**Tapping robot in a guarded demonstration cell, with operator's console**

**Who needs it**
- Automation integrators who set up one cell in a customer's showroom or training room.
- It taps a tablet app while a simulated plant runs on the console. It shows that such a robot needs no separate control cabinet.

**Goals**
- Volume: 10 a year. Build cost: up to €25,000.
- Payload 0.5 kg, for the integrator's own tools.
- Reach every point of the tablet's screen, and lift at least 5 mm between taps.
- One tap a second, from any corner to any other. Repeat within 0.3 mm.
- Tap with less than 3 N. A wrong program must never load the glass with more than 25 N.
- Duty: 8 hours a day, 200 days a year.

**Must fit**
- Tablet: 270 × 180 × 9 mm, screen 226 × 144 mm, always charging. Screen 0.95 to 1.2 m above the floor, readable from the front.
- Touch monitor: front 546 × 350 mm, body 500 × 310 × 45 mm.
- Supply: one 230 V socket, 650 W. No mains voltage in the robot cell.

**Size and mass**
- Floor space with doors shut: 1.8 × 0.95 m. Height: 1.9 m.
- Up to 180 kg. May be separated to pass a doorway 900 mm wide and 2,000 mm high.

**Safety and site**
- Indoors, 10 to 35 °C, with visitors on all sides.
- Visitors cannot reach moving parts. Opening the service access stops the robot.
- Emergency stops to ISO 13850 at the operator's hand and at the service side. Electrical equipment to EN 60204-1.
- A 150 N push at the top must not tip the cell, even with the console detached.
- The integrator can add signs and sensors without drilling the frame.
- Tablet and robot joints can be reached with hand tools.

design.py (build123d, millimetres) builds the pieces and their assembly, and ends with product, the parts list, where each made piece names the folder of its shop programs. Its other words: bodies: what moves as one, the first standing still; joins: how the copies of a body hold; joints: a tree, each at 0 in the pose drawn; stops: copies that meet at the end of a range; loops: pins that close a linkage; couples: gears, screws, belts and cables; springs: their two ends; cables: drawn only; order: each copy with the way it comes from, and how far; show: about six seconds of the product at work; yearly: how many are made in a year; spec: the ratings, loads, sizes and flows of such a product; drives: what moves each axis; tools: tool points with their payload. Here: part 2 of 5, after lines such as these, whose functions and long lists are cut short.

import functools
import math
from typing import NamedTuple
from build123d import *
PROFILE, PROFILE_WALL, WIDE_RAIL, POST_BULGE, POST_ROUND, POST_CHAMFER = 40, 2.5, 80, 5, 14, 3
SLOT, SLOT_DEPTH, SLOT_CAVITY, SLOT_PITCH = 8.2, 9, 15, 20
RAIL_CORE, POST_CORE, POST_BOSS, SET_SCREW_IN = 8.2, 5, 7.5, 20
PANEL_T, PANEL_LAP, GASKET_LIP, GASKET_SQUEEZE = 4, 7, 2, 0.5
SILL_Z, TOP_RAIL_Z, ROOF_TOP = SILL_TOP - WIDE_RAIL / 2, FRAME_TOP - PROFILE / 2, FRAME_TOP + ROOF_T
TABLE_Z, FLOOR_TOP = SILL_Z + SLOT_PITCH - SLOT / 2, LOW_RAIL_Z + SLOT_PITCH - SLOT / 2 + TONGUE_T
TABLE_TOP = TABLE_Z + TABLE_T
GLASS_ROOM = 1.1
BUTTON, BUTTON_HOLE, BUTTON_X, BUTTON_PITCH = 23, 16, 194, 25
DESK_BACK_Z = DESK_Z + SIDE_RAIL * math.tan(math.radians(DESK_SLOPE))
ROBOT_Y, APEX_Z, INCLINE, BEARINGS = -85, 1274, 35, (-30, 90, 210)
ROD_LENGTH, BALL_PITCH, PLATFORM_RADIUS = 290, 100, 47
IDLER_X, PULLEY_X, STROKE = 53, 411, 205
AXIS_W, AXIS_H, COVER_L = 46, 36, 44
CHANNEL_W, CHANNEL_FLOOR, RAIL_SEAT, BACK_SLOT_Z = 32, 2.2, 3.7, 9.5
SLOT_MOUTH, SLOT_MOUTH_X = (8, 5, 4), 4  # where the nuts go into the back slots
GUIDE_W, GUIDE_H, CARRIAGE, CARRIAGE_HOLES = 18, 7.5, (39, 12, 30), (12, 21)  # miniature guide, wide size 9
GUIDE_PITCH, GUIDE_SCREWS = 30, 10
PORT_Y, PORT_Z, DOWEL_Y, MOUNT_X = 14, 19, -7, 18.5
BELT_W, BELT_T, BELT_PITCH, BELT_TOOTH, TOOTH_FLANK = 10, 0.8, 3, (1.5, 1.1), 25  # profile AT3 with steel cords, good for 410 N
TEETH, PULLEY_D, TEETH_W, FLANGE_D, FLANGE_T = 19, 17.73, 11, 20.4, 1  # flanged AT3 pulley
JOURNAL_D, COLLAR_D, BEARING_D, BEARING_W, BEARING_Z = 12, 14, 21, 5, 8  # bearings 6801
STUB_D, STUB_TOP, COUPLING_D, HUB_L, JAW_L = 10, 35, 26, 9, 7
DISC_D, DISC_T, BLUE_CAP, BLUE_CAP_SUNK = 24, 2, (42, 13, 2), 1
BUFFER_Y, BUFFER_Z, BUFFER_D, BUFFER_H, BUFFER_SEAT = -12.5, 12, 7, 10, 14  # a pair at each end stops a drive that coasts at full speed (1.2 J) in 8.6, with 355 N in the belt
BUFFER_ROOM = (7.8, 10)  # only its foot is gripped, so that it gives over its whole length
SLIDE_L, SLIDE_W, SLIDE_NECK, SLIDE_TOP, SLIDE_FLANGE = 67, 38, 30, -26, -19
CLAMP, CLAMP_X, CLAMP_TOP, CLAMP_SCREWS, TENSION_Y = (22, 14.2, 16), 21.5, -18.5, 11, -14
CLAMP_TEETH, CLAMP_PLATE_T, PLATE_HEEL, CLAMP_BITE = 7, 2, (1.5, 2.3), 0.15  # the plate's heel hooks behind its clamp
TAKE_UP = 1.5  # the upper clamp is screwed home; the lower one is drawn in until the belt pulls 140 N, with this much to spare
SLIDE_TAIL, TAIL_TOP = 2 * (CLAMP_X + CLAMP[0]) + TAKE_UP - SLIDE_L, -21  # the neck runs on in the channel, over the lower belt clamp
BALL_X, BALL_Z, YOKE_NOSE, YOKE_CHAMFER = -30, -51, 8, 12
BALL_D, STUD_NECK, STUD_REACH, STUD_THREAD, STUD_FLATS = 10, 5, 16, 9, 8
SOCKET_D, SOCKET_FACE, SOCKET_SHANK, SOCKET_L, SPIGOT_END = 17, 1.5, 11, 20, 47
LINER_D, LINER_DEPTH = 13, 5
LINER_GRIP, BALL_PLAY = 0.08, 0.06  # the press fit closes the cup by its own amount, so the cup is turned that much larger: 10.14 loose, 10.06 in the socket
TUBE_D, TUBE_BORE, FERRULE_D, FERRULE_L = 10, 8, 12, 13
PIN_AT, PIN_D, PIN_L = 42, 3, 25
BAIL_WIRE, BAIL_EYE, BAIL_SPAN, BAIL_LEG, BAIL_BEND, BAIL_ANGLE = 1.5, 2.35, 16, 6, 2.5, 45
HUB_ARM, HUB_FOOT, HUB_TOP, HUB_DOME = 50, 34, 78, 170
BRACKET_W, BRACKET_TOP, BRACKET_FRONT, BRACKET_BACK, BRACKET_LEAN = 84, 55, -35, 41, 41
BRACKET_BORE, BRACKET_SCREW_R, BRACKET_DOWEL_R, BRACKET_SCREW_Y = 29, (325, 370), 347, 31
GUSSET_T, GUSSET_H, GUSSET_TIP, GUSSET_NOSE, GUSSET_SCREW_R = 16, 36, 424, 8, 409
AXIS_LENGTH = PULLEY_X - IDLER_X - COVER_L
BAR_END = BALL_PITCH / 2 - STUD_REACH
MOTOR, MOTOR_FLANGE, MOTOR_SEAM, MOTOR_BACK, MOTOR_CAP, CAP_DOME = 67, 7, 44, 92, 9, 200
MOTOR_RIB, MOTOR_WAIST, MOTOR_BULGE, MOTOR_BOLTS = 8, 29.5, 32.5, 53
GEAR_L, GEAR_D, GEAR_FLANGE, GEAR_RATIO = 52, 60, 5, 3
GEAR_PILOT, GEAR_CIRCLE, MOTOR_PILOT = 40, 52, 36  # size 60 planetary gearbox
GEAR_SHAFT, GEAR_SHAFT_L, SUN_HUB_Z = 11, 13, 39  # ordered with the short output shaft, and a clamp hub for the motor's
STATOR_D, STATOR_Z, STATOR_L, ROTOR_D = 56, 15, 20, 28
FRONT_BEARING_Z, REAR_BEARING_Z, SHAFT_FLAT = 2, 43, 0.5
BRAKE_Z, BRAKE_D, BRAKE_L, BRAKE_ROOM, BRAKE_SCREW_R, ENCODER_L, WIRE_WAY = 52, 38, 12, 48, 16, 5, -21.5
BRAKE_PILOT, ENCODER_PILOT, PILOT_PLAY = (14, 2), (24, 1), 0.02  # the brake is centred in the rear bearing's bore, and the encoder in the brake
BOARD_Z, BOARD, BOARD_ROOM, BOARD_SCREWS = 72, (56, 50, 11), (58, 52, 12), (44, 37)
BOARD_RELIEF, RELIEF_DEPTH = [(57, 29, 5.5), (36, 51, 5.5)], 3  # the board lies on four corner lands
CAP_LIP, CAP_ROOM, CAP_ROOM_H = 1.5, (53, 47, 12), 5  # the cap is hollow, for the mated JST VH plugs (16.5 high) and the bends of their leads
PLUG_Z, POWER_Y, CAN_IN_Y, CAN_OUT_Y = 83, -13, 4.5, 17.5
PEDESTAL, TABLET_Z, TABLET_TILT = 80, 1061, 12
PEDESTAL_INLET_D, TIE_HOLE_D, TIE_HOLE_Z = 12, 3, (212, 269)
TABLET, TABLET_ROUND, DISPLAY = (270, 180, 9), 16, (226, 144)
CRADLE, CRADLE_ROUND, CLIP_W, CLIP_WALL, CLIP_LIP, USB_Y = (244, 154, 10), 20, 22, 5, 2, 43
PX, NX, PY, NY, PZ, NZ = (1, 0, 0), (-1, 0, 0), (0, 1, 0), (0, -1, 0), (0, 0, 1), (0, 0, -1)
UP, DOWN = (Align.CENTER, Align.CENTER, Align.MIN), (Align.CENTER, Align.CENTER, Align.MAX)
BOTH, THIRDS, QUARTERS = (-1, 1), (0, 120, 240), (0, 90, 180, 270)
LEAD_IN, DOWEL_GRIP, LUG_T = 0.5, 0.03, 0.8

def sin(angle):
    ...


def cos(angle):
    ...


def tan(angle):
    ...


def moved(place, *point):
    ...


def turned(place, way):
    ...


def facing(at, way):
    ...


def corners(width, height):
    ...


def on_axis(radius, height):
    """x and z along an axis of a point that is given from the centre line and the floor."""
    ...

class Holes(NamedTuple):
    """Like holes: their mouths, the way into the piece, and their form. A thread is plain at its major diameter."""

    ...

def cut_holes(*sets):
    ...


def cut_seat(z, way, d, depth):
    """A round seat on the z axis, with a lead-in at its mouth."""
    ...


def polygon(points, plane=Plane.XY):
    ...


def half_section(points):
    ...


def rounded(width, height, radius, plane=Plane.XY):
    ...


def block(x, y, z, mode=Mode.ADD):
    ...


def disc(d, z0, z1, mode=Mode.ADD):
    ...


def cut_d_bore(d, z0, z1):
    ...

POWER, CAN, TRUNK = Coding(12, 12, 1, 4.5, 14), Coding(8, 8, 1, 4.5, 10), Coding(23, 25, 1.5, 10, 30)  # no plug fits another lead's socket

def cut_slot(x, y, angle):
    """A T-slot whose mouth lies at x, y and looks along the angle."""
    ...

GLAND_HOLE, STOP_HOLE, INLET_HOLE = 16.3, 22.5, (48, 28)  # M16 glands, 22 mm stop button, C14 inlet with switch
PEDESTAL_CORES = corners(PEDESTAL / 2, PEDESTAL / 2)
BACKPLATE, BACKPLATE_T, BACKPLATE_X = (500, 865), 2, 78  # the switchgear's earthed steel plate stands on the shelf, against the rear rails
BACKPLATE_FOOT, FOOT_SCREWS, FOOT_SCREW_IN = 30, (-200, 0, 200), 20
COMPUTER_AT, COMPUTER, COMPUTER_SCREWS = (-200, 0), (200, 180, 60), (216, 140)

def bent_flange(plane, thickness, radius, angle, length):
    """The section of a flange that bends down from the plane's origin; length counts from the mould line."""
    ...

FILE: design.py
def make_glass(size, thickness):
    with BuildPart() as glass:
        Box(*size, thickness, align=DOWN)
    return glass.part


def make_button(size, depth):
    with BuildPart() as button:
        extrude(rounded(size, size, 1), 4)
        disc(BUTTON_HOLE, -depth, 0)
        with Locations((0, 0, 4)):
            Box(size - 4, size - 4, 2, align=DOWN, mode=Mode.SUBTRACT)
    return button.part


def make_stop_button():
    with BuildPart() as button:
        revolve(half_section([(0, -40), (11, -40), (11, 0), (15, 0), (15, 8), (9, 10), (9, 18), (20, 20), (20, 26), (15, 30), (0, 31)]), Axis.Z)
    return button.part


def make_inlet():
    with BuildPart() as inlet:
        Box(*INLET_HOLE, 30, align=DOWN)
        extrude(rounded(INLET_HOLE[0] + 6, INLET_HOLE[1] + 6, 2), 3)
        half = INLET_HOLE[1] / 2
        extrude(polygon([(half + 0.6, -PANEL_T), (half, -PANEL_T - 5), (-half, -PANEL_T - 5), (-half - 0.6, -PANEL_T)], Plane.YZ), 8, both=True)
        block((-20, 4), (-9, 9), (-14, 3), Mode.SUBTRACT)
        block((10, 20), (-9, 9), (3, 7))
    return inlet.part


HAT = (35, 27, 7.5, 1)  # top-hat rail EN 60715: over the lips, over the web, height, thickness
HAT_RAIL_X, HAT_RAIL_Z, HAT_RAIL_L, HAT_SCREWS = 20, 450, 440, (-200, 0, 200)  # on the backplate, and above the shelf
RAIL_UNITS = {  # place on the backplate, width, height, depth
    "Circuit breaker": (187.5, 36, 86, 70), "Power supply": (100, 125, 124, 127), "Safety relay": (0, 45, 99, 114), "Contactor": (-50, 45, 58, 73), "Terminal block": (-162.5, 62.5, 60, 70),
    "Earth terminal": (225, 24, 60, 65), "End stop": (35, 5, 50, 35)}
CONTACTOR_PITCH, END_STOP_PITCH = 50, 130
WIRING, WIRING_WALL, WAY_PITCH, WAY_W, WIRING_Y = (40, 60), 1.5, 12.5, 6, 125  # slotted ducts, 43 clear of the supply's top and bottom
WIRING_L, WIRING_X, MAINS_L, MAINS_X = 300, -50, 125, 175  # 24 V on the left, 230 V in ducts of its own on the right
RISER_X = WIRING_X - (WIRING_L + WIRING[0]) / 2
BACKPLATE_RIM, BACKPLATE_RIM_Y, BACKPLATE_RELIEF, BACKPLATE_SCREW_X = 15, (-425, 380), 1.5, 150
BACKPLATE_WINDOWS = [(400, 180, -308), (400, 100, 296)]  # width, height and place: they free the vents and the mains inlet
BACKPLATE_FLAT_X, BACKPLATE_FLAT_Y = BACKPLATE[0] / 2 - 2 * BACKPLATE_T, (2 * BACKPLATE_T - HAT_RAIL_Z, BACKPLATE[1] - HAT_RAIL_Z)
BACKPLATE_HOLES = Holes([(side * BACKPLATE_SCREW_X, DESK_BACK_Z - WIDE_RAIL + SLOT_PITCH - FLOOR_TOP - HAT_RAIL_Z, 0) for side in BOTH], NZ, 6, BACKPLATE_T, through=True)
HAT_PILOTS = Holes([(HAT_RAIL_X + x, 0, 0) for x in HAT_SCREWS], NZ, 3.1, BACKPLATE_T, through=True)
FOOT_HOLES = Holes([(x, -HAT_RAIL_Z, FOOT_SCREW_IN - BACKPLATE_T) for x in FOOT_SCREWS], PY, 4.5, BACKPLATE_T, through=True)


def make_backplate():
    """Its face is z = 0, and the hat rail runs along x. The rims are folded back, and the foot forward."""
    t, x, narrow = BACKPLATE_T, BACKPLATE_FLAT_X, BACKPLATE_FLAT_X - BACKPLATE_RELIEF
    with BuildPart() as plate:
        block((-x, x), BACKPLATE_RIM_Y, (-t, 0))
        block((-narrow, narrow), BACKPLATE_FLAT_Y, (-t, 0))
        for side in BOTH:
            rim = Plane((side * x, sum(BACKPLATE_RIM_Y) / 2, 0), x_dir=(side, 0, 0), z_dir=(0, -side, 0))
            extrude(bent_flange(rim, t, t, 90, BACKPLATE_RIM), (BACKPLATE_RIM_Y[1] - BACKPLATE_RIM_Y[0]) / 2, both=True)
        extrude(bent_flange(Plane((0, BACKPLATE_FLAT_Y[0], -t), x_dir=NY, z_dir=PX), t, t, 90, BACKPLATE_FOOT), narrow, both=True)
        for width, height, y in BACKPLATE_WINDOWS:
            extrude(rounded(width, height, 10, Plane((0, y, 0))), -t, mode=Mode.SUBTRACT)
        cut_holes(BACKPLATE_HOLES, HAT_PILOTS, FOOT_HOLES)
    return plate.part


def make_wiring_duct(length):
    """Trough and lid as one."""
    width, height = WIRING
    with BuildPart() as duct:
        Box(length, width, height, align=UP)
        with Locations((0, 0, height / 2)):
            Box(length, width - 2 * WIRING_WALL, height - 2 * WIRING_WALL, mode=Mode.SUBTRACT)
            with GridLocations(WAY_PITCH, 0, round(length / WAY_PITCH) - 1, 1):
                Box(WAY_W, width, height - 12, mode=Mode.SUBTRACT)
    return duct.part


def make_hat_rail():
    lips, web, high, t = HAT
    half = [(web / 2, 0), (web / 2, high - t), (lips / 2, high - t), (lips / 2, high), (web / 2 - t, high), (web / 2 - t, t)]
    with BuildPart() as hat:
        extrude(polygon(half + [(-y, z) for y, z in reversed(half)], Plane.YZ), HAT_RAIL_L / 2, both=True)
        cut_holes(Holes([(x, 0, t) for x in HAT_SCREWS], NZ, 4.5, t))
    return hat.part


def make_rail_unit(name):
    _, width, height, depth = RAIL_UNITS[name]
    lips, _, high, t = HAT
    x = (-width / 2, width / 2)
    with BuildPart() as unit:
        block(x, (-height / 2, height / 2), (high - t - 2, high + 0.7 * depth))
        block(x, (-0.3 * height, 0.3 * height), (high, high + depth))
        block(x, (-lips / 2, lips / 2), (high - t, high), Mode.SUBTRACT)
        block(x, (0.6 - lips / 2, lips / 2 - 0.6), (0, high), Mode.SUBTRACT)
    return unit.part


def make_computer():
    width, depth, height = COMPUTER
    with BuildPart() as computer:
        Box(*COMPUTER, align=UP)
        Box(width + 32, depth - 20, HAT[3], align=UP)
        with Locations((0, 0, height)), GridLocations(20, 0, 9, 1):
            Box(12, depth, 10, align=DOWN, mode=Mode.SUBTRACT)
        cut_holes(Holes([(x, y, HAT[3]) for x, y in corners(*COMPUTER_SCREWS)], NZ, 4.5, HAT[3]))
    return computer.part


# ---------------------------------------------------------------- pedestal and tablet

PEDESTAL_H = TABLET_Z - (TABLET[2] + CRADLE[2]) / cos(TABLET_TILT) - TABLE_TOP
CRADLE_SEAT = 4  # from the pedestal's top to the screw heads
PLUMB = Vector(0, -sin(TABLET_TILT), -cos(TABLET_TILT))
PEDESTAL_HOLES = [Holes([(x, y, 0) for x, y in PEDESTAL_CORES], PZ, 6, 18, "tapped"),
                  Holes([(x, y, PEDESTAL_H + y * tan(TABLET_TILT)) for x, y in PEDESTAL_CORES], NZ, 6, 15, "tapped"),
                  Holes([(-PEDESTAL / 2, 0, PEDESTAL_H - 16)], PX, PEDESTAL_INLET_D, 12, through=True),
                  Holes([(0, -PEDESTAL / 2, z) for z in TIE_HOLE_Z], PY, TIE_HOLE_D, PROFILE_WALL, through=True)]
CRADLE_DROP = CRADLE[2] / cos(TABLET_TILT)
CRADLE_HOLES = Holes([Vector(x, y / cos(TABLET_TILT), 0) - PLUMB * (CRADLE_DROP + 2) for x, y in PEDESTAL_CORES], PLUMB, 6.6, CRADLE_DROP + 4, through=True, counterbore=(11.5, CRADLE_DROP + 2 - CRADLE_SEAT))
CLIP_THREADS = [Holes([(-x * CRADLE[0] / 2, -y * CRADLE[1] / 2, CRADLE[2] / 2)], (x, y, 0), 4, 12, "tapped") for x, y in ((0, 1), (-1, 0), (0, -1), (1, 0))]
CLIP_REACH = (TABLET[0] - CRADLE[0]) / 2
CLIP_HOLE = Holes([(0, -CLIP_REACH - CLIP_WALL, CRADLE[2] / 2)], PY, 4.5, CLIP_REACH + CLIP_WALL, through=True, counterbore=(7.6, 8))


@functools.cache
def pedestal_section():
    h, lip = PEDESTAL / 2, SLOT_CAVITY / 2 + PROFILE_WALL
    with BuildSketch() as section:
        RectangleRounded(PEDESTAL, PEDESTAL, 4)
        for angle in QUARTERS:
            for side in BOTH:
                cut_slot(h * cos(angle) - side * SLOT_PITCH * sin(angle), h * sin(angle) + side * SLOT_PITCH * cos(angle), angle)
            Rectangle(PEDESTAL - 2 * PROFILE_WALL, 2 * (SLOT_PITCH - lip), rotation=angle, mode=Mode.SUBTRACT)
        Rectangle(28, 28, mode=Mode.SUBTRACT)
        with Locations(*PEDESTAL_CORES):
            Circle(POST_CORE / 2, mode=Mode.SUBTRACT)
        with Locations(*corners(PEDESTAL - PROFILE_WALL - lip, PEDESTAL - PROFILE_WALL - lip)):
            Circle(3.5, mode=Mode.SUBTRACT)
    return section.sketch


def make_pedestal():
    with BuildPart() as pedestal:
        extrude(pedestal_section(), PEDESTAL_H + PEDESTAL)
        split(bisect_by=Plane((0, 0, PEDESTAL_H), z_dir=(0, -sin(TABLET_TILT), cos(TABLET_TILT))), keep=Keep.BOTTOM)
        cut_holes(*PEDESTAL_HOLES)
        with Locations(*[(x, y, z) for x, y, z in PEDESTAL_HOLES[1].places]):
            Cylinder(3, 2, align=UP, mode=Mode.SUBTRACT)
    return pedestal.part


def make_cradle():
    with BuildPart() as cradle:
        extrude(rounded(*CRADLE[:2], CRADLE_ROUND), CRADLE[2])
        cut_holes(CRADLE_HOLES, *CLIP_THREADS)
    return cradle.part


def make_tablet_clip():
    base, top, back = CRADLE[2], CRADLE[2] + TABLET[2], -CLIP_REACH - CLIP_WALL
    with BuildPart() as clip:
        extrude(polygon([(0, 0), (0, base), (-CLIP_REACH, base), (-CLIP_REACH, top), (CLIP_LIP - CLIP_REACH, top), (CLIP_LIP - CLIP_REACH, top + CLIP_LIP), (back + 2, top + CLIP_LIP), (back, top), (back, 0)], Plane.YZ), CLIP_W / 2, both=True)
        cut_holes(CLIP_HOLE)
    return clip.part


def make_tablet():
    with BuildPart() as tablet:
        extrude(rounded(*TABLET[:2], TABLET_ROUND), -TABLET[2])
        fillet(tablet.edges().group_by(Axis.Z)[0], 3)
        Box(*[size + 2 * GLASS_ROOM for size in DISPLAY], 1, align=DOWN, mode=Mode.SUBTRACT)
        block((-TABLET[0] / 2, 6 - TABLET[0] / 2), (USB_Y - 3.5, USB_Y + 3.5), (-5, -3), Mode.SUBTRACT)
    return tablet.part


def make_usb_plug():
    with BuildPart() as plug:
        block((0, 6), (-3.5, 3.5), (-1, 1))
        extrude(rounded(11, 6, 2, Plane.YZ), -20)
    return plug.part


# ---------------------------------------------------------------- belt axis

PORTS = [(y, z) for y in (-PORT_Y, PORT_Y) for z in (-PORT_Z, PORT_Z)]
BELT_R, CARRIAGE_TOP = PULLEY_D / 2, RAIL_SEAT - CARRIAGE[1]
BELT_WAY, BELT_WAY_W = (6, 11), 15
GUIDE_WALL, RETURN_WAY = 3, 4  # the returning strand has 1 mm of room over its back, and between its teeth and the guide screws' tips
RACE_Y, CARRIAGE_FOOT = RAIL_SEAT - 4.5, RAIL_SEAT - 2.9
AXIS_HOLES = [holes for x, way in ((0, PX), (AXIS_LENGTH, NX)) for holes in (
    Holes([(x, y, z) for y, z in PORTS], way, 3, 10, "tapped"), Holes([(x, DOWEL_Y, side * PORT_Z) for side in BOTH], way, 3.1, 5.5))]
GUIDE_PLACES = [AXIS_LENGTH / 2 + (k - (GUIDE_SCREWS - 1) / 2) * GUIDE_PITCH for k in range(GUIDE_SCREWS)]
GUIDE_THREADS = Holes([(x, RAIL_SEAT, 0) for x in GUIDE_PLACES], PY, 3, GUIDE_WALL, "tapped", True)
GUIDE_HOLES = Holes([(x, RAIL_SEAT - GUIDE_H, 0) for x in GUIDE_PLACES], PY, 3.5, GUIDE_H, through=True, counterbore=(6, 4.5))


@functools.cache
def axis_section():
    back = AXIS_H / 2
    with BuildSketch() as section:
        RectangleRounded(AXIS_H, AXIS_W, 1.5)
        with Locations((CHANNEL_FLOOR - AXIS_H / 2, 0)):
            Rectangle(AXIS_H, CHANNEL_W, mode=Mode.SUBTRACT)
        with Locations((RAIL_SEAT - 2, 0)):
            Rectangle(4, GUIDE_W + 0.1, mode=Mode.SUBTRACT)
        with Locations((RAIL_SEAT + GUIDE_WALL + RETURN_WAY / 2, 0)):
            RectangleRounded(RETURN_WAY, BELT_WAY_W - 1, 1, mode=Mode.SUBTRACT)
        for side in BOTH:
            with Locations((back, side * BACK_SLOT_Z)):
                Rectangle(6, 3, mode=Mode.SUBTRACT)
            with Locations((back - 3.2, side * BACK_SLOT_Z)):
                Rectangle(3, 5, mode=Mode.SUBTRACT)
            with Locations((0, side * AXIS_W / 2)):
                Rectangle(4, 8, mode=Mode.SUBTRACT)
            with Locations((8, side * 15)):
                RectangleRounded(5, 11, 1, mode=Mode.SUBTRACT)
        with Locations(*PORTS):
            Circle(1.25, mode=Mode.SUBTRACT)
    return section.sketch


def slot_mouths():
    with BuildSketch(Plane.XZ.offset(-AXIS_H / 2)) as mouths:
        with Locations(*[(SLOT_MOUTH_X, side * BACK_SLOT_Z) for side in BOTH]):
            SlotOverall(*SLOT_MOUTH[:2], rotation=90)
    return mouths.sketch


def make_axis_profile():
    """Both ends are milled square: the end covers seat on them."""
    with BuildPart() as profile:
        extrude(Plane.YZ * axis_section(), AXIS_LENGTH)
        extrude(slot_mouths(), SLOT_MOUTH[2], mode=Mode.SUBTRACT)
        cut_holes(*AXIS_HOLES, GUIDE_THREADS)
    return profile.part


def make_guide_rail():
    with BuildPart() as guide:
        block((1, AXIS_LENGTH - 1), (RAIL_SEAT - GUIDE_H, RAIL_SEAT), (-GUIDE_W / 2, GUIDE_W / 2))
        for side in BOTH:
            block((0, AXIS_LENGTH), (RACE_Y - 1, RACE_Y + 1), (side * GUIDE_W / 2 - 1, side * GUIDE_W / 2 + 1), Mode.SUBTRACT)
        cut_holes(GUIDE_HOLES)
    return guide.part


CARRIAGE_THREADS = Holes([(x, CARRIAGE_TOP, z) for x, z in corners(*CARRIAGE_HOLES)], PY, 3, 4, "tapped", True)


def make_carriage():
    x, half = (-CARRIAGE[0] / 2, CARRIAGE[0] / 2), GUIDE_W / 2 + 0.03
    with BuildPart() as carriage:
        block(x, (CARRIAGE_TOP, CARRIAGE_FOOT), (-CARRIAGE[2] / 2, CARRIAGE[2] / 2))
        block(x, (RAIL_SEAT - GUIDE_H - 0.03, RAIL_SEAT), (-half, half), Mode.SUBTRACT)
        for side in BOTH:
            block(x, (RACE_Y - 0.97, RACE_Y + 0.97), (side * half - 1, side * half + 1))
        cut_holes(CARRIAGE_THREADS)
    return carriage.part


RING_Z, RING_GROOVE, SHOULDER_D = BEARING_Z + BEARING_W, (22, 1.1), 18  # DIN 472, 21 x 1
COVER_SCREW_HOLES = Holes([(COVER_L / 2, y, z) for y, z in PORTS], NX, 3.4, COVER_L, through=True, counterbore=(6, 7))
COVER_DOWEL_HOLES = Holes([(-COVER_L / 2, DOWEL_Y, side * PORT_Z) for side in BOTH], PX, 3.1, 5)
COVER_BUFFER_HOLES = Holes([(-COVER_L / 2, BUFFER_Y, side * BUFFER_Z) for side in BOTH], PX, BUFFER_D, BUFFER_SEAT, counterbore=BUFFER_ROOM)
COVER_KEY_HOLE = Holes([(COVER_L / 2, TENSION_Y, 0)], NX, 3.4, COVER_L, through=True)  # for a key to the tension screw
COVER_MOUNT_HOLES = Holes([(side * MOUNT_X, 0, AXIS_W / 2) for side in BOTH], NZ, 4.5, AXIS_W, through=True)
BELT_WINDOW_DEPTH = COVER_L / 2


def cap_outline(play=0):
    """Square toward the profile, and round at the far end."""
    length, width, _ = BLUE_CAP
    with BuildSketch() as outline:
        with Locations((play - COVER_L / 2, 0)):
            Rectangle(length - width / 2 - play, width - 2 * play, align=(Align.MIN, Align.CENTER))
        with Locations((length - width / 2 - COVER_L / 2, 0)):
            Circle(width / 2 - play)
    return outline.sketch


def make_end_cover():
    """The pulley stands on the z axis, and the profile joins at -x."""
    with BuildPart() as cover:
        extrude(rounded(AXIS_H, AXIS_W, 1.5, Plane.YZ), COVER_L / 2, both=True)
        for side in BOTH:
            cut_seat(side * AXIS_W / 2, (0, 0, -side), DISC_D, DISC_T)
        disc(SHOULDER_D, -AXIS_W / 2, 0, Mode.SUBTRACT)
        cut_seat(AXIS_W / 2 - DISC_T, NZ, BEARING_D, AXIS_W / 2 - DISC_T + RING_Z)
        disc(RING_GROOVE[0], RING_Z, RING_Z + RING_GROOVE[1], Mode.SUBTRACT)
        with BuildSketch(Plane.YZ.offset(-COVER_L / 2)):
            with Locations(*[(side * sum(BELT_WAY) / 2, 0) for side in BOTH]):
                SlotOverall(BELT_WAY_W, BELT_WAY[1] - BELT_WAY[0], rotation=90)
        extrude(amount=BELT_WINDOW_DEPTH, mode=Mode.SUBTRACT)
        extrude(Plane.XZ.offset(AXIS_H / 2) * cap_outline(), -BLUE_CAP_SUNK, mode=Mode.SUBTRACT)
        cut_holes(COVER_SCREW_HOLES, COVER_DOWEL_HOLES, COVER_BUFFER_HOLES, COVER_KEY_HOLE, COVER_MOUNT_HOLES)
    return cover.part


def make_cover_cap():
    with BuildPart() as cap:
        extrude(cap_outline(0.05), BLUE_CAP[2])
        chamfer(cap.edges().group_by(Axis.Z)[-1], LEAD_IN)
    return cap.part


SEALING_DISC = [(0, 0), (DISC_D / 2 - 0.05, 0), (DISC_D / 2 - 0.05, DISC_T - 0.3), (DISC_D / 2 - 0.35, DISC_T), (0, DISC_T)]
RING_BORE = 19
CENTRING_RING = [(RING_BORE / 2, -1.8), (DISC_D / 2 - 0.32, -1.8), (DISC_D / 2 - 0.02, -1.5), (DISC_D / 2 - 0.02, 0), (BRACKET_BORE / 2 - 0.02, 0), (BRACKET_BORE / 2 - 0.02, DISC_T - 0.3), (BRACKET_BORE / 2 - 0.32, DISC_T), (RING_BORE / 2, DISC_T)]


def make_sealing_disc():
    with BuildPart() as seal:
        revolve(half_section(SEALING_DISC), Axis.Z)
    return seal.part


def make_centring_ring():
    with BuildPart() as ring:
        revolve(half_section(CENTRING_RING), Axis.Z)
    return ring.part


def make_buffer():
    r = BUFFER_D / 2 + 0.1
    with BuildPart() as buffer:
        revolve(half_section([(0, -BUFFER_SEAT), (r - LEAD_IN, -BUFFER_SEAT), (r, LEAD_IN - BUFFER_SEAT), (r, 0), (r - 0.3, BUFFER_H), (0, BUFFER_H)]), Axis.Z)
    return buffer.part


def make_retaining_ring():
    with BuildPart() as ring:
        disc(RING_GROOVE[0], 0, 1)
        disc(17.6, 0, 1, Mode.SUBTRACT)
        block((0, BEARING_D), (-2, 2), (0, 1), Mode.SUBTRACT)
    return ring.part


JOURNAL_R, SEAT_R, PULLEY_TOP = JOURNAL_D / 2 + 0.005, JOURNAL_D / 2 + 0.02, TEETH_W / 2 + FLANGE_T
SHAFT_SEAT = [(SEAT_R, PULLEY_TOP), (SEAT_R, LEAD_IN - BEARING_Z), (JOURNAL_R, -BEARING_Z), (JOURNAL_R, LEAD_IN - RING_Z), (JOURNAL_R - LEAD_IN, -RING_Z)]
IDLER_END = [(JOURNAL_R - LEAD_IN, RING_Z), (JOURNAL_R, RING_Z - LEAD_IN), (JOURNAL_R, BEARING_Z), (COLLAR_D / 2, BEARING_Z)]
DRIVE_END = [(STUB_D / 2 - LEAD_IN, STUB_TOP), (STUB_D / 2, STUB_TOP - LEAD_IN), (STUB_D / 2, RING_Z), *IDLER_END]


def pulley_shaft(end):
    """The pulley is pressed on from below, with retaining compound, and lies between the collar and the lower bearing."""
    with BuildPart() as shaft:
        revolve(half_section([(0, end[0][1]), *end, (COLLAR_D / 2, PULLEY_TOP), *SHAFT_SEAT, (0, -RING_Z)]), Axis.Z)
    return shaft.part


def make_idler_shaft():
    return pulley_shaft(IDLER_END)


def make_drive_shaft():
    return pulley_shaft(DRIVE_END)


def belt_tooth(root):
    """A tooth that stands on x = root and points toward -x."""
    tip, height = BELT_TOOTH
    foot = tip / 2 + height * tan(TOOTH_FLANK)
    return polygon([(root - height, -tip / 2), (root, -foot), (root, foot), (root - height, tip / 2)])


def make_belt_pulley():
    flange = [(BELT_R, TEETH_W / 2), (FLANGE_D / 2, TEETH_W / 2 + 0.3), (FLANGE_D / 2, PULLEY_TOP)]
    with BuildPart() as wheel:
        revolve(half_section([(0, -BEARING_Z), (COLLAR_D / 2, -BEARING_Z), (COLLAR_D / 2, -PULLEY_TOP), *[(r, -z) for r, z in reversed(flange)], *flange, (0, PULLEY_TOP)]), Axis.Z)
        disc(JOURNAL_D, -BEARING_Z, PULLEY_TOP, Mode.SUBTRACT)
        with BuildSketch():
            with PolarLocations(0, TEETH):
                add(belt_tooth(BELT_R))
        extrude(amount=TEETH_W / 2, both=True, mode=Mode.SUBTRACT)
    return wheel.part


def make_belt():
    with BuildPart() as belt:
        with BuildSketch():
            SlotCenterToCenter(PULLEY_X - IDLER_X, 2 * (BELT_R + BELT_T))
            SlotCenterToCenter(PULLEY_X - IDLER_X, 2 * BELT_R, mode=Mode.SUBTRACT)
            with GridLocations(BELT_PITCH, 0, AXIS_LENGTH // BELT_PITCH, 1):
                add(belt_tooth(BELT_R), rotation=90)
        extrude(amount=BELT_W / 2, both=True)
    return belt.part


SLIDE_MIDDLE = (TAKE_UP - SLIDE_TAIL) / 2
YOKE_SCREWS, YOKE_DOWELS = [(-27, -11.5), (17, 11.5)], [(-27, 13), (3, -13)]
CARRIAGE_SCREW_HOLES = Holes([(SLIDE_MIDDLE + x, SLIDE_TOP, z) for x, z in corners(*CARRIAGE_HOLES)], PY, 3.4, CARRIAGE_TOP - SLIDE_TOP, through=True, counterbore=(6, 4.7))
SLIDE_THREADS = Holes([(x, SLIDE_TOP, z) for x, z in YOKE_SCREWS], PY, 4, 9.5, "tapped")
SLIDE_DOWEL_HOLES = Holes([(x, SLIDE_TOP, z) for x, z in YOKE_DOWELS], PY, 3 - DOWEL_GRIP, 5.5, "reamed")
TENSION_THREADS = [Holes([(SLIDE_MIDDLE + side * CLAMP_X, TENSION_Y, 0)], (-side, 0, 0), 3, 11, "tapped") for side in BOTH]
BELT_GROOVE = (BELT_W + 2, 2.7)


def clamp_pockets():
    with BuildSketch(Plane.XZ.offset(-CARRIAGE_TOP)) as pockets:
        with Locations(*[(SLIDE_MIDDLE + side * (CLAMP_X + CLAMP[0]), 0) for side in BOTH]):
            RectangleRounded(2 * CLAMP[0], CLAMP[2] + 0.2, 2.2)
    return pockets.sketch


def make_slide():
    x = (-SLIDE_L / 2 - SLIDE_TAIL, SLIDE_L / 2)
    with BuildPart() as slide:
        block((-SLIDE_L / 2, SLIDE_L / 2), (SLIDE_TOP, SLIDE_FLANGE), (-SLIDE_W / 2, SLIDE_W / 2))
        block(x, (TAIL_TOP, CARRIAGE_TOP), (-SLIDE_NECK / 2, SLIDE_NECK / 2))
        block(x, (CARRIAGE_TOP - BELT_GROOVE[1], CARRIAGE_TOP), (-BELT_GROOVE[0] / 2, BELT_GROOVE[0] / 2), Mode.SUBTRACT)
        extrude(clamp_pockets(), CARRIAGE_TOP - CLAMP_TOP + 0.1, mode=Mode.SUBTRACT)
        cut_holes(CARRIAGE_SCREW_HOLES, SLIDE_THREADS, SLIDE_DOWEL_HOLES, *TENSION_THREADS)
    return slide.part


CLAMP_BASE, CLAMP_WINDOW = CLAMP_TOP + CLAMP[1], (BELT_T + CLAMP_PLATE_T + 0.2, 13.4)
CLAMP_WINDOW_Y = CLAMP_WINDOW[0] / 2 - BELT_R - BELT_T
TENSION_HOLE = Holes([(CLAMP[0] / 2, TENSION_Y, 0)], NX, 3.4, CLAMP[0], through=True, counterbore=(5.8, 6))
CLAMP_THREADS = Holes([(side * CLAMP_SCREWS / 2, CLAMP_BASE, 0) for side in BOTH], NY, 2.5, 3.6, "tapped")
PLATE_BACK = CLAMP_PLATE_T - BELT_R - CLAMP_BITE


def clamp_window():
    with BuildSketch(Plane.YZ) as window:
        with Locations((CLAMP_WINDOW_Y, 0)):
            SlotOverall(CLAMP_WINDOW[1], CLAMP_WINDOW[0], rotation=90)
    return window.sketch


def make_belt_clamp():
    with BuildPart() as clamp:
        extrude(rounded(CLAMP[0], CLAMP[2], 2.5, Plane.XZ.offset(-CLAMP_BASE)), CLAMP[1])
        extrude(clamp_window(), CLAMP[0], both=True, mode=Mode.SUBTRACT)
        cut_holes(TENSION_HOLE, CLAMP_THREADS)
    return clamp.part


def make_clamp_plate():
    """The belt pulls toward +x."""
    face, inner = PLATE_BACK - CLAMP_PLATE_T, -CLAMP[0] / 2
    heel = [(inner, PLATE_BACK), (inner, PLATE_BACK + PLATE_HEEL[1]), (inner - PLATE_HEEL[0], PLATE_BACK + PLATE_HEEL[1]), (inner - PLATE_HEEL[0], face)]
    with BuildPart() as plate:
        with BuildSketch():
            add(polygon([(-inner, face), (-inner, PLATE_BACK), *heel]))
            with Locations((0, face)), GridLocations(BELT_PITCH, 0, CLAMP_TEETH, 1):
                add(belt_tooth(0), rotation=-90, mode=Mode.SUBTRACT)
        extrude(amount=BELT_W / 2, both=True)
    return plate.part


LEVEL, UPRIGHT = Vector(cos(INCLINE), -sin(INCLINE)), Vector(sin(INCLINE), cos(INCLINE))
YOKE_NECK = -AXIS_W / 2 - 3
YOKE_FOOT = Vector(BALL_X, BALL_Z) - UPRIGHT * YOKE_NOSE
YOKE_CORNER = Vector(SLIDE_L / 2, SLIDE_W / 2)
YOKE_HEEL = YOKE_FOOT + LEVEL * (YOKE_CORNER - YOKE_FOOT).dot(LEVEL)
YOKE_TOE = YOKE_FOOT - LEVEL * YOKE_NOSE
YOKE_SCREW_HOLES = Holes([(x, -BAR_END, z) for x, z in YOKE_SCREWS], PY, 4.5, SLIDE_TOP + BAR_END, through=True, countersink=9.2)
YOKE_DOWEL_HOLES = Holes([(x, -BAR_END, z) for x, z in YOKE_DOWELS], PY, 3, SLIDE_TOP + BAR_END, "reamed", True)

YOKE_STUD_THREADS = [Holes([(BALL_X, side * BAR_END, BALL_Z)], (0, -side, 0), 5, 10.5, "tapped") for side in BOTH]


def yoke_outline():
    """Its foot is level, and its back upright."""
    knee = YOKE_TOE + UPRIGHT * (-SLIDE_L / 2 - YOKE_TOE.X) / UPRIGHT.X
    with BuildSketch() as outline:
        add(polygon([YOKE_CORNER, (-SLIDE_L / 2, SLIDE_W / 2), knee, YOKE_TOE, YOKE_HEEL]))
        fillet([v for v in outline.vertices() if (Vector(v) - knee).length < 0.1], 10)
        fillet([v for v in outline.vertices() if v.Y < BALL_Z or v.Y > 0], 3)
    return outline.sketch


def make_yoke():
    with BuildPart() as yoke:
        extrude(Plane.XZ * yoke_outline(), BAR_END, both=True)
        block((-SLIDE_L, SLIDE_L), (SLIDE_TOP, BAR_END), (YOKE_NECK, SLIDE_W), Mode.SUBTRACT)
        extrude(polygon([(BAR_END - YOKE_CHAMFER, YOKE_NECK), (BAR_END, YOKE_NECK - YOKE_CHAMFER), (BAR_END, YOKE_NECK)], Plane.YZ), SLIDE_L, both=True, mode=Mode.SUBTRACT)
        cut_holes(YOKE_SCREW_HOLES, YOKE_DOWEL_HOLES, *YOKE_STUD_THREADS)
    return yoke.part


HUB_SEATS = [Rot(0, 0, bearing) * Rot(0, -INCLINE, 0) * Pos(IDLER_X, 0, AXIS_W / 2) for bearing in BEARINGS]
HUB_THREADS = [Holes([moved(seat, side * MOUNT_X, 0, 0) for side in BOTH], turned(seat, PZ), 4, 10.2, "tapped") for seat in HUB_SEATS]


def hub_outline():
    return polygon([tuple(moved(Rot(0, 0, bearing), HUB_ARM, side * AXIS_H / 2, 0))[:2] for bearing in BEARINGS for side in BOTH])


def make_tip_hub():
    with BuildPart() as hub:
        extrude(Plane.XY.offset(HUB_FOOT) * hub_outline(), HUB_TOP, dir=PZ)
        with Locations((0, 0, HUB_TOP - HUB_DOME)):
            Sphere(HUB_DOME, rotation=(90, 0, 0), mode=Mode.INTERSECT)
        for seat in HUB_SEATS:
            split(bisect_by=Plane(seat), keep=Keep.TOP)
            with Locations(seat):
                Cylinder(BRACKET_BORE / 2, DISC_T + 0.1, align=UP, mode=Mode.SUBTRACT)
        cut_holes(*HUB_THREADS)
    return hub.part


def under_motor(radius, height):
    x, z = on_axis(radius, height)
    return x - PULLEY_X, z


def from_centre(x, z):
    """Distance from the centre line, and height, of a point that is given from the drive pulley."""
    return (PULLEY_X + x) * cos(INCLINE) - z * sin(INCLINE), APEX_Z + (PULLEY_X + x) * sin(INCLINE) + z * cos(INCLINE)


BRACKET_INNER_R = from_centre(BRACKET_FRONT, BRACKET_TOP)[0]
BRACKET_OUTER_R = from_centre(BRACKET_BACK, BRACKET_TOP)[0] + (from_centre(BRACKET_BACK, BRACKET_TOP)[1] - ROOF_TOP) * tan(BRACKET_LEAN)
BRACKET_OUTLINE = [(BRACKET_FRONT, BRACKET_TOP), under_motor(BRACKET_INNER_R, ROOF_TOP), under_motor(BRACKET_OUTER_R, ROOF_TOP), (BRACKET_BACK, BRACKET_TOP)]
BRACKET_POCKET, POCKET_END, POCKET_ROUND = AXIS_H + 3, 33.5, 8.5
GEAR_SCREW_PLACES, GEAR_SCREW_SEAT = corners(GEAR_CIRCLE * cos(45), GEAR_CIRCLE * cos(45)), BRACKET_TOP - 10
BRACKET_BOTTOM, ROOF_NORMAL = BRACKET_OUTLINE[2][1], (UPRIGHT.X, 0, UPRIGHT.Y)
GEAR_SCREW_HOLES = Holes([(x, y, BRACKET_BOTTOM) for x, y in GEAR_SCREW_PLACES], PZ, 5.5, BRACKET_TOP - BRACKET_BOTTOM, through=True, counterbore=(9.5, GEAR_SCREW_SEAT - BRACKET_BOTTOM))
BRACKET_AXIS_THREADS = Holes([(side * MOUNT_X, 0, AXIS_W / 2) for side in BOTH], PZ, 4, 11, "tapped")
BRACKET_BASE_THREADS = Holes([(x, side * BRACKET_SCREW_Y, z) for x, z in [under_motor(r, ROOF_TOP) for r in BRACKET_SCREW_R] for side in BOTH], ROOF_NORMAL, 6, 14, "tapped")
BRACKET_DOWEL_HOLES = Holes([(x, side * BRACKET_SCREW_Y, z) for x, z in [under_motor(BRACKET_DOWEL_R, ROOF_TOP)] for side in BOTH], ROOF_NORMAL, 5 - DOWEL_GRIP, 9, "reamed")
HUB_SCREW_R = 9
KEY_HOLE = Holes([(HUB_SCREW_R, BRACKET_W / 2, STUB_TOP + JAW_L + HUB_L / 2)], NY, 6, BRACKET_W / 2 - 6, through=True)


def bracket_pocket():
    return rounded(2 * COVER_L, BRACKET_POCKET, POCKET_ROUND, Plane((POCKET_END - COVER_L, 0, AXIS_W / 2)))


def make_drive_bracket():
    with BuildPart() as bracket:
        extrude(half_section(BRACKET_OUTLINE), BRACKET_W / 2, both=True)
        extrude(bracket_pocket(), BRACKET_BOTTOM - AXIS_W / 2, mode=Mode.SUBTRACT)
        cut_seat(BRACKET_TOP, NZ, GEAR_PILOT, 3.5)
        disc(BRACKET_BORE, AXIS_W / 2, BRACKET_TOP, Mode.SUBTRACT)
        cut_holes(GEAR_SCREW_HOLES, BRACKET_AXIS_THREADS, BRACKET_BASE_THREADS, BRACKET_DOWEL_HOLES, KEY_HOLE)
    return bracket.part


GUSSET_OUTLINE = [(BRACKET_OUTER_R, 0), (GUSSET_TIP, 0), (GUSSET_TIP, GUSSET_NOSE), (BRACKET_OUTER_R - (GUSSET_H - 1) * tan(BRACKET_LEAN) + 2, GUSSET_H - 1), (BRACKET_OUTER_R - (GUSSET_H - 1) * tan(BRACKET_LEAN), GUSSET_H - 1)]
GUSSET_THREAD = Holes([(GUSSET_SCREW_R, 0, 0)], PZ, 4, 9.2, "tapped")


def make_gusset():
    with BuildPart() as gusset:
        extrude(half_section(GUSSET_OUTLINE), GUSSET_T / 2, both=True)
        cut_holes(GUSSET_THREAD)
    return gusset.part


HUB_THREAD = Holes([(HUB_SCREW_R, -0.5, HUB_L / 2)], NY, 3, 9, "tapped", True)
HUB_SCREW_HOLE = Holes([(HUB_SCREW_R, 13, HUB_L / 2)], NY, 3.3, 13, counterbore=(5.8, 10))


def jaws(angle):
    with BuildSketch() as pair:
        Circle(COUPLING_D / 2 - 0.1)
        Circle(7, mode=Mode.SUBTRACT)
        Rectangle(COUPLING_D, 9, rotation=angle, mode=Mode.INTERSECT)
    return pair.sketch


def make_coupling_hub(bore, z, angle):
    with BuildPart() as hub:
        disc(COUPLING_D, 0, HUB_L)
        extrude(Plane.XY.offset(z) * jaws(angle), JAW_L - 0.5, dir=PZ)
        disc(bore, 0, HUB_L, Mode.SUBTRACT)
        block((0, COUPLING_D), (-0.5, 0.5), (0, HUB_L), Mode.SUBTRACT)
        cut_holes(HUB_THREAD, HUB_SCREW_HOLE)
    return hub.part


def make_coupling_spider():
    with BuildPart() as spider:
        disc(COUPLING_D - 0.4, 0, JAW_L)
        for angle in (45, 135):
            extrude(jaws(angle), JAW_L, dir=PZ, mode=Mode.SUBTRACT)
    return spider.part


# ---------------------------------------------------------------- gearbox and motor

MOTOR_CORNERS = corners(MOTOR_BOLTS, MOTOR_BOLTS)
GEAR_THREADS = Holes([(x, y, 0) for x, y in GEAR_SCREW_PLACES], PZ, 5, 12, "tapped", True)
SHAFT_END, SHAFT_TOP = -16, BRAKE_Z + BRAKE_L + ENCODER_L
GEAR_KEY_HOLE, GEAR_PLUG_Y = Holes([(HUB_SCREW_R, GEAR_D / 2, SUN_HUB_Z + HUB_L / 2)], NY, 6, GEAR_D / 2 - 6), 27.5  # the key's way to the sun's clamp screw, closed by a plug


def make_gear_housing():
    with BuildPart() as housing:
        disc(GEAR_D, 0, GEAR_L)
        extrude(rounded(MOTOR, 38, 2), GEAR_L)
        extrude(rounded(MOTOR, MOTOR, 3), 4)
        extrude(rounded(MOTOR, MOTOR, 3, Plane.XY.offset(GEAR_L)), -GEAR_FLANGE)
        disc(GEAR_PILOT - 0.03, -3, 0)
        revolve(half_section([(0, -3), (12, -3), (12, 12), (21, 12), (21, 33), (14, 33), (14, GEAR_L - 2.5), (MOTOR_PILOT / 2, GEAR_L - 2.5), (MOTOR_PILOT / 2, GEAR_L), (0, GEAR_L)]), Axis.Z, mode=Mode.SUBTRACT)
        cut_holes(GEAR_THREADS, GEAR_KEY_HOLE, Holes([(x, y, 0) for x, y in MOTOR_CORNERS], PZ, 4.5, GEAR_L, counterbore=(8, GEAR_L - GEAR_FLANGE)))
    return housing.part


def make_gear_carrier():
    with BuildPart() as carrier:
        revolve(half_section([(0, -GEAR_SHAFT_L), (GEAR_SHAFT / 2 - LEAD_IN, -GEAR_SHAFT_L), (GEAR_SHAFT / 2, LEAD_IN - GEAR_SHAFT_L), (GEAR_SHAFT / 2, -3), (11.97, -3), (11.97, 12.05), (20, 12.05), (20, 18), (0, 18)]), Axis.Z)
        with Locations((0, 0, 18)), PolarLocations(15.75, 3):
            Cylinder(5.15, 14.9, align=UP)
    return carrier.part


def make_gear_sun():
    """Its slit clamp hub stands on z = 0."""
    with BuildPart() as sun:
        disc(21, 18.1 - SUN_HUB_Z, 0)
        disc(COUPLING_D, 0, HUB_L)
        disc(8, GEAR_L + SHAFT_END - 0.5 - SUN_HUB_Z, HUB_L, Mode.SUBTRACT)
        block((0, COUPLING_D), (-0.5, 0.5), (0, HUB_L), Mode.SUBTRACT)
        block((0, COUPLING_D), (-COUPLING_D, COUPLING_D), (-1, 0), Mode.SUBTRACT)
        cut_holes(HUB_THREAD, HUB_SCREW_HOLE)
    return sun.part


def make_gear_plug():
    with BuildPart() as plug:
        disc(GEAR_KEY_HOLE.d + 0.9, -4, 0)
        chamfer(plug.edges().group_by(Axis.Z)[0], LEAD_IN)
    return plug.part


@functools.cache
def motor_section():
    """Bulged sides, and a rib along the outer edge."""
    h = MOTOR / 2
    with BuildSketch() as section:
        with BuildLine():
            for side in BOTH:
                ThreePointArc((-h, side * MOTOR_WAIST), (-MOTOR_RIB / 2, side * MOTOR_BULGE), (h - MOTOR_RIB, side * MOTOR_WAIST))
                Polyline((h - MOTOR_RIB, side * MOTOR_WAIST), (h - MOTOR_RIB, side * MOTOR), (h, side * MOTOR), (h, 0))
            Line((-h, -MOTOR_WAIST), (-h, MOTOR_WAIST))
        make_face()
        fillet([v for v in section.vertices() if abs(v.X - h + MOTOR_RIB) < 0.1 and abs(v.Y) < h], 5.5)
        fillet(section.vertices().group_by(Axis.X)[0], 3)
        RectangleRounded(MOTOR, MOTOR, 3, mode=Mode.INTERSECT)
    return section.sketch


FLANGE_THREADS = Holes([(x, y, 0) for x, y in MOTOR_CORNERS], PZ, 4, 8.5, "tapped")
TIE_THREADS = Holes([(x, y, MOTOR_SEAM) for x, y in MOTOR_CORNERS], NZ, 4, 11, "tapped")
WINDING_ROOM, FRONT_SEAT, REAR_SEAT = 52, (22, 7), (16, 5)  # bearings 608 and 688
SPIGOT_L, BOND_GAP = 2, 0.03  # the outer rings slip in, with retaining compound


def make_motor_housing():
    with BuildPart() as housing:
        extrude(rounded(MOTOR, MOTOR, 3), MOTOR_FLANGE)
        extrude(motor_section(), MOTOR_SEAM, dir=PZ)
        disc(MOTOR_PILOT - 0.04, -SPIGOT_L, 0)
        chamfer(housing.edges().group_by(Axis.Z)[0], LEAD_IN)
        cut_seat(MOTOR_SEAM, NZ, STATOR_D, MOTOR_SEAM - STATOR_Z)
        disc(WINDING_ROOM, FRONT_BEARING_Z + FRONT_SEAT[1], STATOR_Z, Mode.SUBTRACT)
        cut_seat(FRONT_BEARING_Z + FRONT_SEAT[1], NZ, FRONT_SEAT[0] + BOND_GAP, FRONT_SEAT[1])
        disc(18, -SPIGOT_L, FRONT_BEARING_Z, Mode.SUBTRACT)
        cut_holes(FLANGE_THREADS, TIE_THREADS)
    return housing.part


TIE_HOLES = Holes([(x, y, MOTOR_BACK) for x, y in MOTOR_CORNERS], NZ, 4.5, MOTOR_BACK - MOTOR_SEAM, through=True)
BRAKE_SCREWS = [(BRAKE_SCREW_R * cos(angle), BRAKE_SCREW_R * sin(angle)) for angle in THIRDS]
BRAKE_THREADS = Holes([(x, y, BRAKE_Z) for x, y in BRAKE_SCREWS], NZ, 3, BRAKE_Z - MOTOR_SEAM + SPIGOT_L, "tapped", True)
WIRE_HOLE = Holes([(WIRE_WAY, 0, BRAKE_Z)], NZ, 4.8, BRAKE_Z - MOTOR_SEAM + SPIGOT_L, through=True)
BOARD_THREADS = Holes([(x, y, BOARD_Z) for x, y in corners(*BOARD_SCREWS)], NZ, 3, 7.5, "tapped")
POWER_THREAD = Holes([(-MOTOR / 2, POWER_Y, PLUG_Z)], PX, POWER.mount, 7, "tapped", True, fine_pitch=POWER.pitch)
CAN_THREADS = Holes([(-MOTOR / 2, y, PLUG_Z) for y in (CAN_IN_Y, CAN_OUT_Y)], PX, CAN.mount, 8, "tapped", True, fine_pitch=CAN.pitch)
REAR_SEAT_DEPTH = REAR_BEARING_Z + REAR_SEAT[1] + 0.1 - MOTOR_SEAM + SPIGOT_L


def make_electronics_housing():
    with BuildPart() as housing:
        extrude(Plane.XY.offset(MOTOR_SEAM) * motor_section(), MOTOR_BACK - MOTOR_SEAM, dir=PZ)
        disc(STATOR_D - 0.04, MOTOR_SEAM - SPIGOT_L, MOTOR_SEAM)
        chamfer(housing.edges().group_by(Axis.Z)[0], LEAD_IN)
        cut_seat(MOTOR_SEAM - SPIGOT_L, PZ, REAR_SEAT[0] + BOND_GAP, REAR_SEAT_DEPTH)
        cut_seat(BRAKE_Z, NZ, BRAKE_PILOT[0], BRAKE_Z - MOTOR_SEAM)
        disc(BRAKE_ROOM, BRAKE_Z, BOARD_Z, Mode.SUBTRACT)
        extrude(rounded(*BOARD_ROOM, Plane.XY.offset(BOARD_Z)), MOTOR_BACK - BOARD_Z, mode=Mode.SUBTRACT)
        for relief in BOARD_RELIEF:
            extrude(rounded(*relief, Plane.XY.offset(BOARD_Z)), -RELIEF_DEPTH, mode=Mode.SUBTRACT)
        cut_holes(TIE_HOLES, BRAKE_THREADS, WIRE_HOLE, BOARD_THREADS, POWER_THREAD, CAN_THREADS)
    return housing.part


CAP_HOLES = Holes([(x, y, MOTOR_CAP) for x, y in MOTOR_CORNERS], NZ, 4.5, MOTOR_CAP, through=True, counterbore=(7.6, MOTOR_CAP - 2.5))
CAP_SPIGOT = (BOARD_ROOM[0] - 0.2, BOARD_ROOM[1] - 0.2, BOARD_ROOM[2] - 0.1)


def make_motor_cap():
    with BuildPart() as cap:
        extrude(rounded(MOTOR, MOTOR, 3), MOTOR_CAP + 1)
        with Locations((0, 0, MOTOR_CAP - CAP_DOME)):
            Sphere(CAP_DOME, rotation=(90, 0, 0), mode=Mode.INTERSECT)
        extrude(rounded(*CAP_SPIGOT), -CAP_LIP)
        extrude(rounded(*CAP_ROOM, Plane.XY.offset(-CAP_LIP)), CAP_LIP + CAP_ROOM_H, mode=Mode.SUBTRACT)
        cut_holes(CAP_HOLES)
    return cap.part


MOTOR_SHAFT = [(0, SHAFT_END), (4 - LEAD_IN, SHAFT_END), (4, SHAFT_END + LEAD_IN), (4, FRONT_BEARING_Z + FRONT_SEAT[1]), (6, FRONT_BEARING_Z + FRONT_SEAT[1]), (6, STATOR_Z), (4.98, STATOR_Z), (4.98, REAR_BEARING_Z - 0.3), (4.68, REAR_BEARING_Z),
               (4, REAR_BEARING_Z), (4, BRAKE_Z - 3), (3, BRAKE_Z - 2), (3, SHAFT_TOP - LEAD_IN), (3 - LEAD_IN, SHAFT_TOP), (0, SHAFT_TOP)]
FLAT_X, FLAT_START = 3 - SHAFT_FLAT, BRAKE_Z - 1


def make_motor_shaft():
    with BuildPart() as shaft:
        revolve(half_section(MOTOR_SHAFT), Axis.Z)
        block((FLAT_X, 6), (-4, 4), (FLAT_START, SHAFT_TOP), Mode.SUBTRACT)
    return shaft.part


def make_stator():
    with BuildPart() as stator:
        disc(STATOR_D - 0.04, 0, STATOR_L)
        disc(ROTOR_D + 1, 0, STATOR_L, Mode.SUBTRACT)
        for z in (-4.5, STATOR_L):
            with Locations((0, 0, z)), PolarLocations(20.5, 9):
                Box(9, 9, 4.5, align=UP)
    return stator.part


ENCODER_THREADS = Holes([(0, side * BRAKE_SCREW_R, BRAKE_L) for side in BOTH], NZ, 3, 7, "tapped")


def make_brake():
    r, spigot, recess, floor = BRAKE_D / 2, (BRAKE_PILOT[0] - PILOT_PLAY) / 2, ENCODER_PILOT[0] / 2, BRAKE_L - ENCODER_PILOT[1] - 0.2
    outside = [(4.5, -BRAKE_PILOT[1]), (spigot - 0.3, -BRAKE_PILOT[1]), (spigot, 0.3 - BRAKE_PILOT[1]), (spigot, 0), (r, 0), (r, BRAKE_L), (recess, BRAKE_L), (recess, floor)]
    with BuildPart() as brake:
        revolve(half_section([*outside, (6.1, floor), (6.1, 9.1), (13.5, 9.1), (13.5, 6.9), (6.1, 6.9), (6.1, 1.5), (4.5, 1.5)]), Axis.Z)
        cut_holes(Holes([(x, y, 0) for x, y in BRAKE_SCREWS], PZ, 3.3, BRAKE_L), ENCODER_THREADS)
    return brake.part


def make_brake_disc():
    with BuildPart() as lining:
        disc(12, 2, BRAKE_L - 1.5)
        disc(26, 7, 9)
        cut_d_bore(6, 0, BRAKE_L)
    return lining.part


def make_encoder():
    """Its rim is notched for the heads of the brake's screws."""
    r, spigot = BRAKE_D / 2, (ENCODER_PILOT[0] - PILOT_PLAY) / 2
    outside = [(5.1, -ENCODER_PILOT[1]), (spigot - 0.3, -ENCODER_PILOT[1]), (spigot, 0.3 - ENCODER_PILOT[1]), (spigot, 0), (r, 0), (r, ENCODER_L)]
    with BuildPart() as encoder:
        revolve(half_section([*outside, (5.1, ENCODER_L), (5.1, 3.1), (11, 3.1), (11, 1.9), (5.1, 1.9)]), Axis.Z)
        with BuildSketch():
            with PolarLocations(r, len(BRAKE_SCREWS)):
                SlotCenterToCenter(2 * (r - BRAKE_SCREW_R), 6.5)
        extrude(amount=ENCODER_L, mode=Mode.SUBTRACT)
        cut_holes(Holes(ENCODER_THREADS.places, NZ, 3.3, BRAKE_L))
    return encoder.part


def make_encoder_disc():
    with BuildPart() as code:
        disc(10, 0.5, ENCODER_L)
        disc(21, 2, 3)
        cut_d_bore(6, 0, ENCODER_L)
    return code.part


BOARD_T, BOARD_NOTCH = 1.6, (10, 10)


def make_driver_board():
    with BuildPart() as board:
        extrude(rounded(*BOARD), BOARD_T)
        with BuildSketch():
            with Locations((-BOARD[0] / 2, 0)):
                SlotOverall(2 * BOARD_NOTCH[0], BOARD_NOTCH[1])
            with Locations(*corners(*BOARD_SCREWS)):
                Circle(1.6)
        extrude(amount=BOARD_T, mode=Mode.SUBTRACT)
    return board.part


# ---------------------------------------------------------------- rods, platform and stylus

NECK_TOP = -math.sqrt(BALL_D**2 - STUD_NECK**2) / 2
STUD_COLLAR, STUD_COLLAR_L = 9.2, 4
STUD_SHANK = [(STUD_NECK / 2, NECK_TOP), (STUD_NECK / 2, -9), (STUD_COLLAR / 2 - 0.7, STUD_COLLAR_L - STUD_REACH + 0.7), (STUD_COLLAR / 2, STUD_COLLAR_L - STUD_REACH), (STUD_COLLAR / 2, -STUD_REACH), (1.9, -STUD_REACH), (1.9, -STUD_REACH - 1.6),
              (2.5, -STUD_REACH - 1.6), (2.5, 0.6 - STUD_REACH - STUD_THREAD), (1.9, -STUD_REACH - STUD_THREAD), (0, -STUD_REACH - STUD_THREAD)]


def make_ball_stud():
    with BuildPart() as stud:
        Sphere(BALL_D / 2)
        revolve(half_section([(0, NECK_TOP), *STUD_SHANK]), Axis.Z)
        for side in BOTH:
            block((side * (STUD_FLATS / 2 + 1) - 1, side * (STUD_FLATS / 2 + 1) + 1), (-BALL_D, BALL_D), (-STUD_REACH, -BALL_D), Mode.SUBTRACT)
    return stud.part


SOCKET_NECK, SOCKET_STEP, SPIGOT_D, SOCKET_RELIEF = 9, -10, TUBE_BORE - 0.1, (8, 2)
SOCKET_NECK_TOP = -math.sqrt(SOCKET_D**2 - SOCKET_NECK**2) / 2
SOCKET_STEM = [(SOCKET_NECK / 2, SOCKET_NECK_TOP), (SOCKET_NECK / 2, SOCKET_STEP), (SOCKET_SHANK / 2, -15), (SOCKET_SHANK / 2, -SOCKET_L), (SPIGOT_D / 2, -SOCKET_L), (SPIGOT_D / 2, LEAD_IN - SPIGOT_END), (SPIGOT_D / 2 - LEAD_IN, -SPIGOT_END), (0, -SPIGOT_END)]
SOCKET_PIN_HOLE = Holes([(0, SPIGOT_D / 2, -PIN_AT)], NY, PIN_D + 0.1, SPIGOT_D, through=True)


def make_rod_socket():
    """The ball's centre is the origin, the rod runs along -z, and the cup opens toward +x."""
    with BuildPart() as socket:
        Sphere(SOCKET_D / 2)
        revolve(half_section([(0, SOCKET_NECK_TOP), *SOCKET_STEM]), Axis.Z)
        block((SOCKET_FACE, SOCKET_D), (-SOCKET_D, SOCKET_D), (SOCKET_STEP, SOCKET_D), Mode.SUBTRACT)
        with Locations(facing((SOCKET_FACE, 0, 0), NX)):
            Cylinder(LINER_D / 2, LINER_DEPTH, align=UP, mode=Mode.SUBTRACT)
            Cylinder(SOCKET_RELIEF[0] / 2, LINER_DEPTH + SOCKET_RELIEF[1], align=UP, mode=Mode.SUBTRACT)
        cut_holes(SOCKET_PIN_HOLE)
    return socket.part


LINER_R, LINER_OUT = (BALL_D + BALL_PLAY + LINER_GRIP) / 2, (LINER_D + LINER_GRIP) / 2
LINER_MOUTH = [(LINER_R + 0.3, SOCKET_FACE), (LINER_R, SOCKET_FACE - 0.3), (LINER_R, 0)]  # straight beyond the ball's equator, where the rod's load bears, with a lead-in


def make_socket_liner():
    with BuildPart() as liner:
        revolve(half_section([(0, SOCKET_FACE - LINER_DEPTH), (LINER_OUT - 0.3, SOCKET_FACE - LINER_DEPTH), (LINER_OUT, SOCKET_FACE - LINER_DEPTH + 0.3), (LINER_OUT, SOCKET_FACE), *LINER_MOUTH, (0, 0)]), Axis.Z)
        Sphere(LINER_R, mode=Mode.SUBTRACT)
        disc(SOCKET_RELIEF[0], -LINER_DEPTH, 0, Mode.SUBTRACT)
    return liner.part


def make_rod_tube():
    with BuildPart() as tube:
        disc(TUBE_D, SOCKET_L - ROD_LENGTH, -SOCKET_L)
        disc(TUBE_BORE, -ROD_LENGTH, 0, Mode.SUBTRACT)
        cut_holes(Holes([(0, TUBE_D / 2, z) for z in (-PIN_AT, PIN_AT - ROD_LENGTH)], NY, PIN_D + 0.1, TUBE_D))
    return tube.part


FERRULE_BORE = TUBE_D + 0.1
FERRULE = [(FERRULE_BORE / 2, 0), (FERRULE_D / 2 - 0.3, 0), (FERRULE_D / 2, 0.3), (FERRULE_D / 2, FERRULE_L - 0.3), (FERRULE_D / 2 - 0.3, FERRULE_L), (FERRULE_BORE / 2, FERRULE_L)]
SPRING_PIN = [(0, -PIN_L / 2), (PIN_D / 2 - 0.3, -PIN_L / 2), (PIN_D / 2, 0.3 - PIN_L / 2), (PIN_D / 2, PIN_L / 2 - 2), (2.5, PIN_L / 2 - 2), (2.5, PIN_L / 2 - LEAD_IN), (2.5 - LEAD_IN, PIN_L / 2), (0, PIN_L / 2)]


def make_ferrule():
    with BuildPart() as ferrule:
        revolve(half_section(FERRULE), Axis.Z)
    return ferrule.part


def make_spring_pin():
    with BuildPart() as pin:
        revolve(half_section(SPRING_PIN), Axis.Z)
    return pin.part


BAIL_WRAP, BAIL_TAIL = 270, 0.3
BAIL_SIDE = (BAIL_SPAN / 2 - BAIL_BEND) / sin(BAIL_ANGLE)
BAIL_PATH = [  # straight, turn about the wire, bend, radius
    (BAIL_TAIL, 0, BAIL_WRAP, BAIL_EYE), (BAIL_LEG, 90, BAIL_ANGLE, BAIL_BEND), (BAIL_SIDE, 0, 180 - 2 * BAIL_ANGLE, BAIL_BEND), (BAIL_SIDE, 0, BAIL_ANGLE, BAIL_BEND), (BAIL_LEG, -90, BAIL_WRAP, BAIL_EYE), (BAIL_TAIL, 0, 0, 0)]
BAIL_START, BAIL_HEADING, BAIL_TOWARD = Vector(BAIL_EYE, BAIL_SPAN / 2, -BAIL_TAIL), Vector(PZ), Vector(NX)
BAIL_APEX = BAIL_LEG + BAIL_SIDE * cos(BAIL_ANGLE) + BAIL_BEND
BAIL_REACH, BAIL_TILT = math.hypot(BAIL_APEX, BAIL_EYE), math.degrees(math.atan2(BAIL_EYE, BAIL_APEX))
SPRING_L = BALL_PITCH - 2 * BAIL_REACH
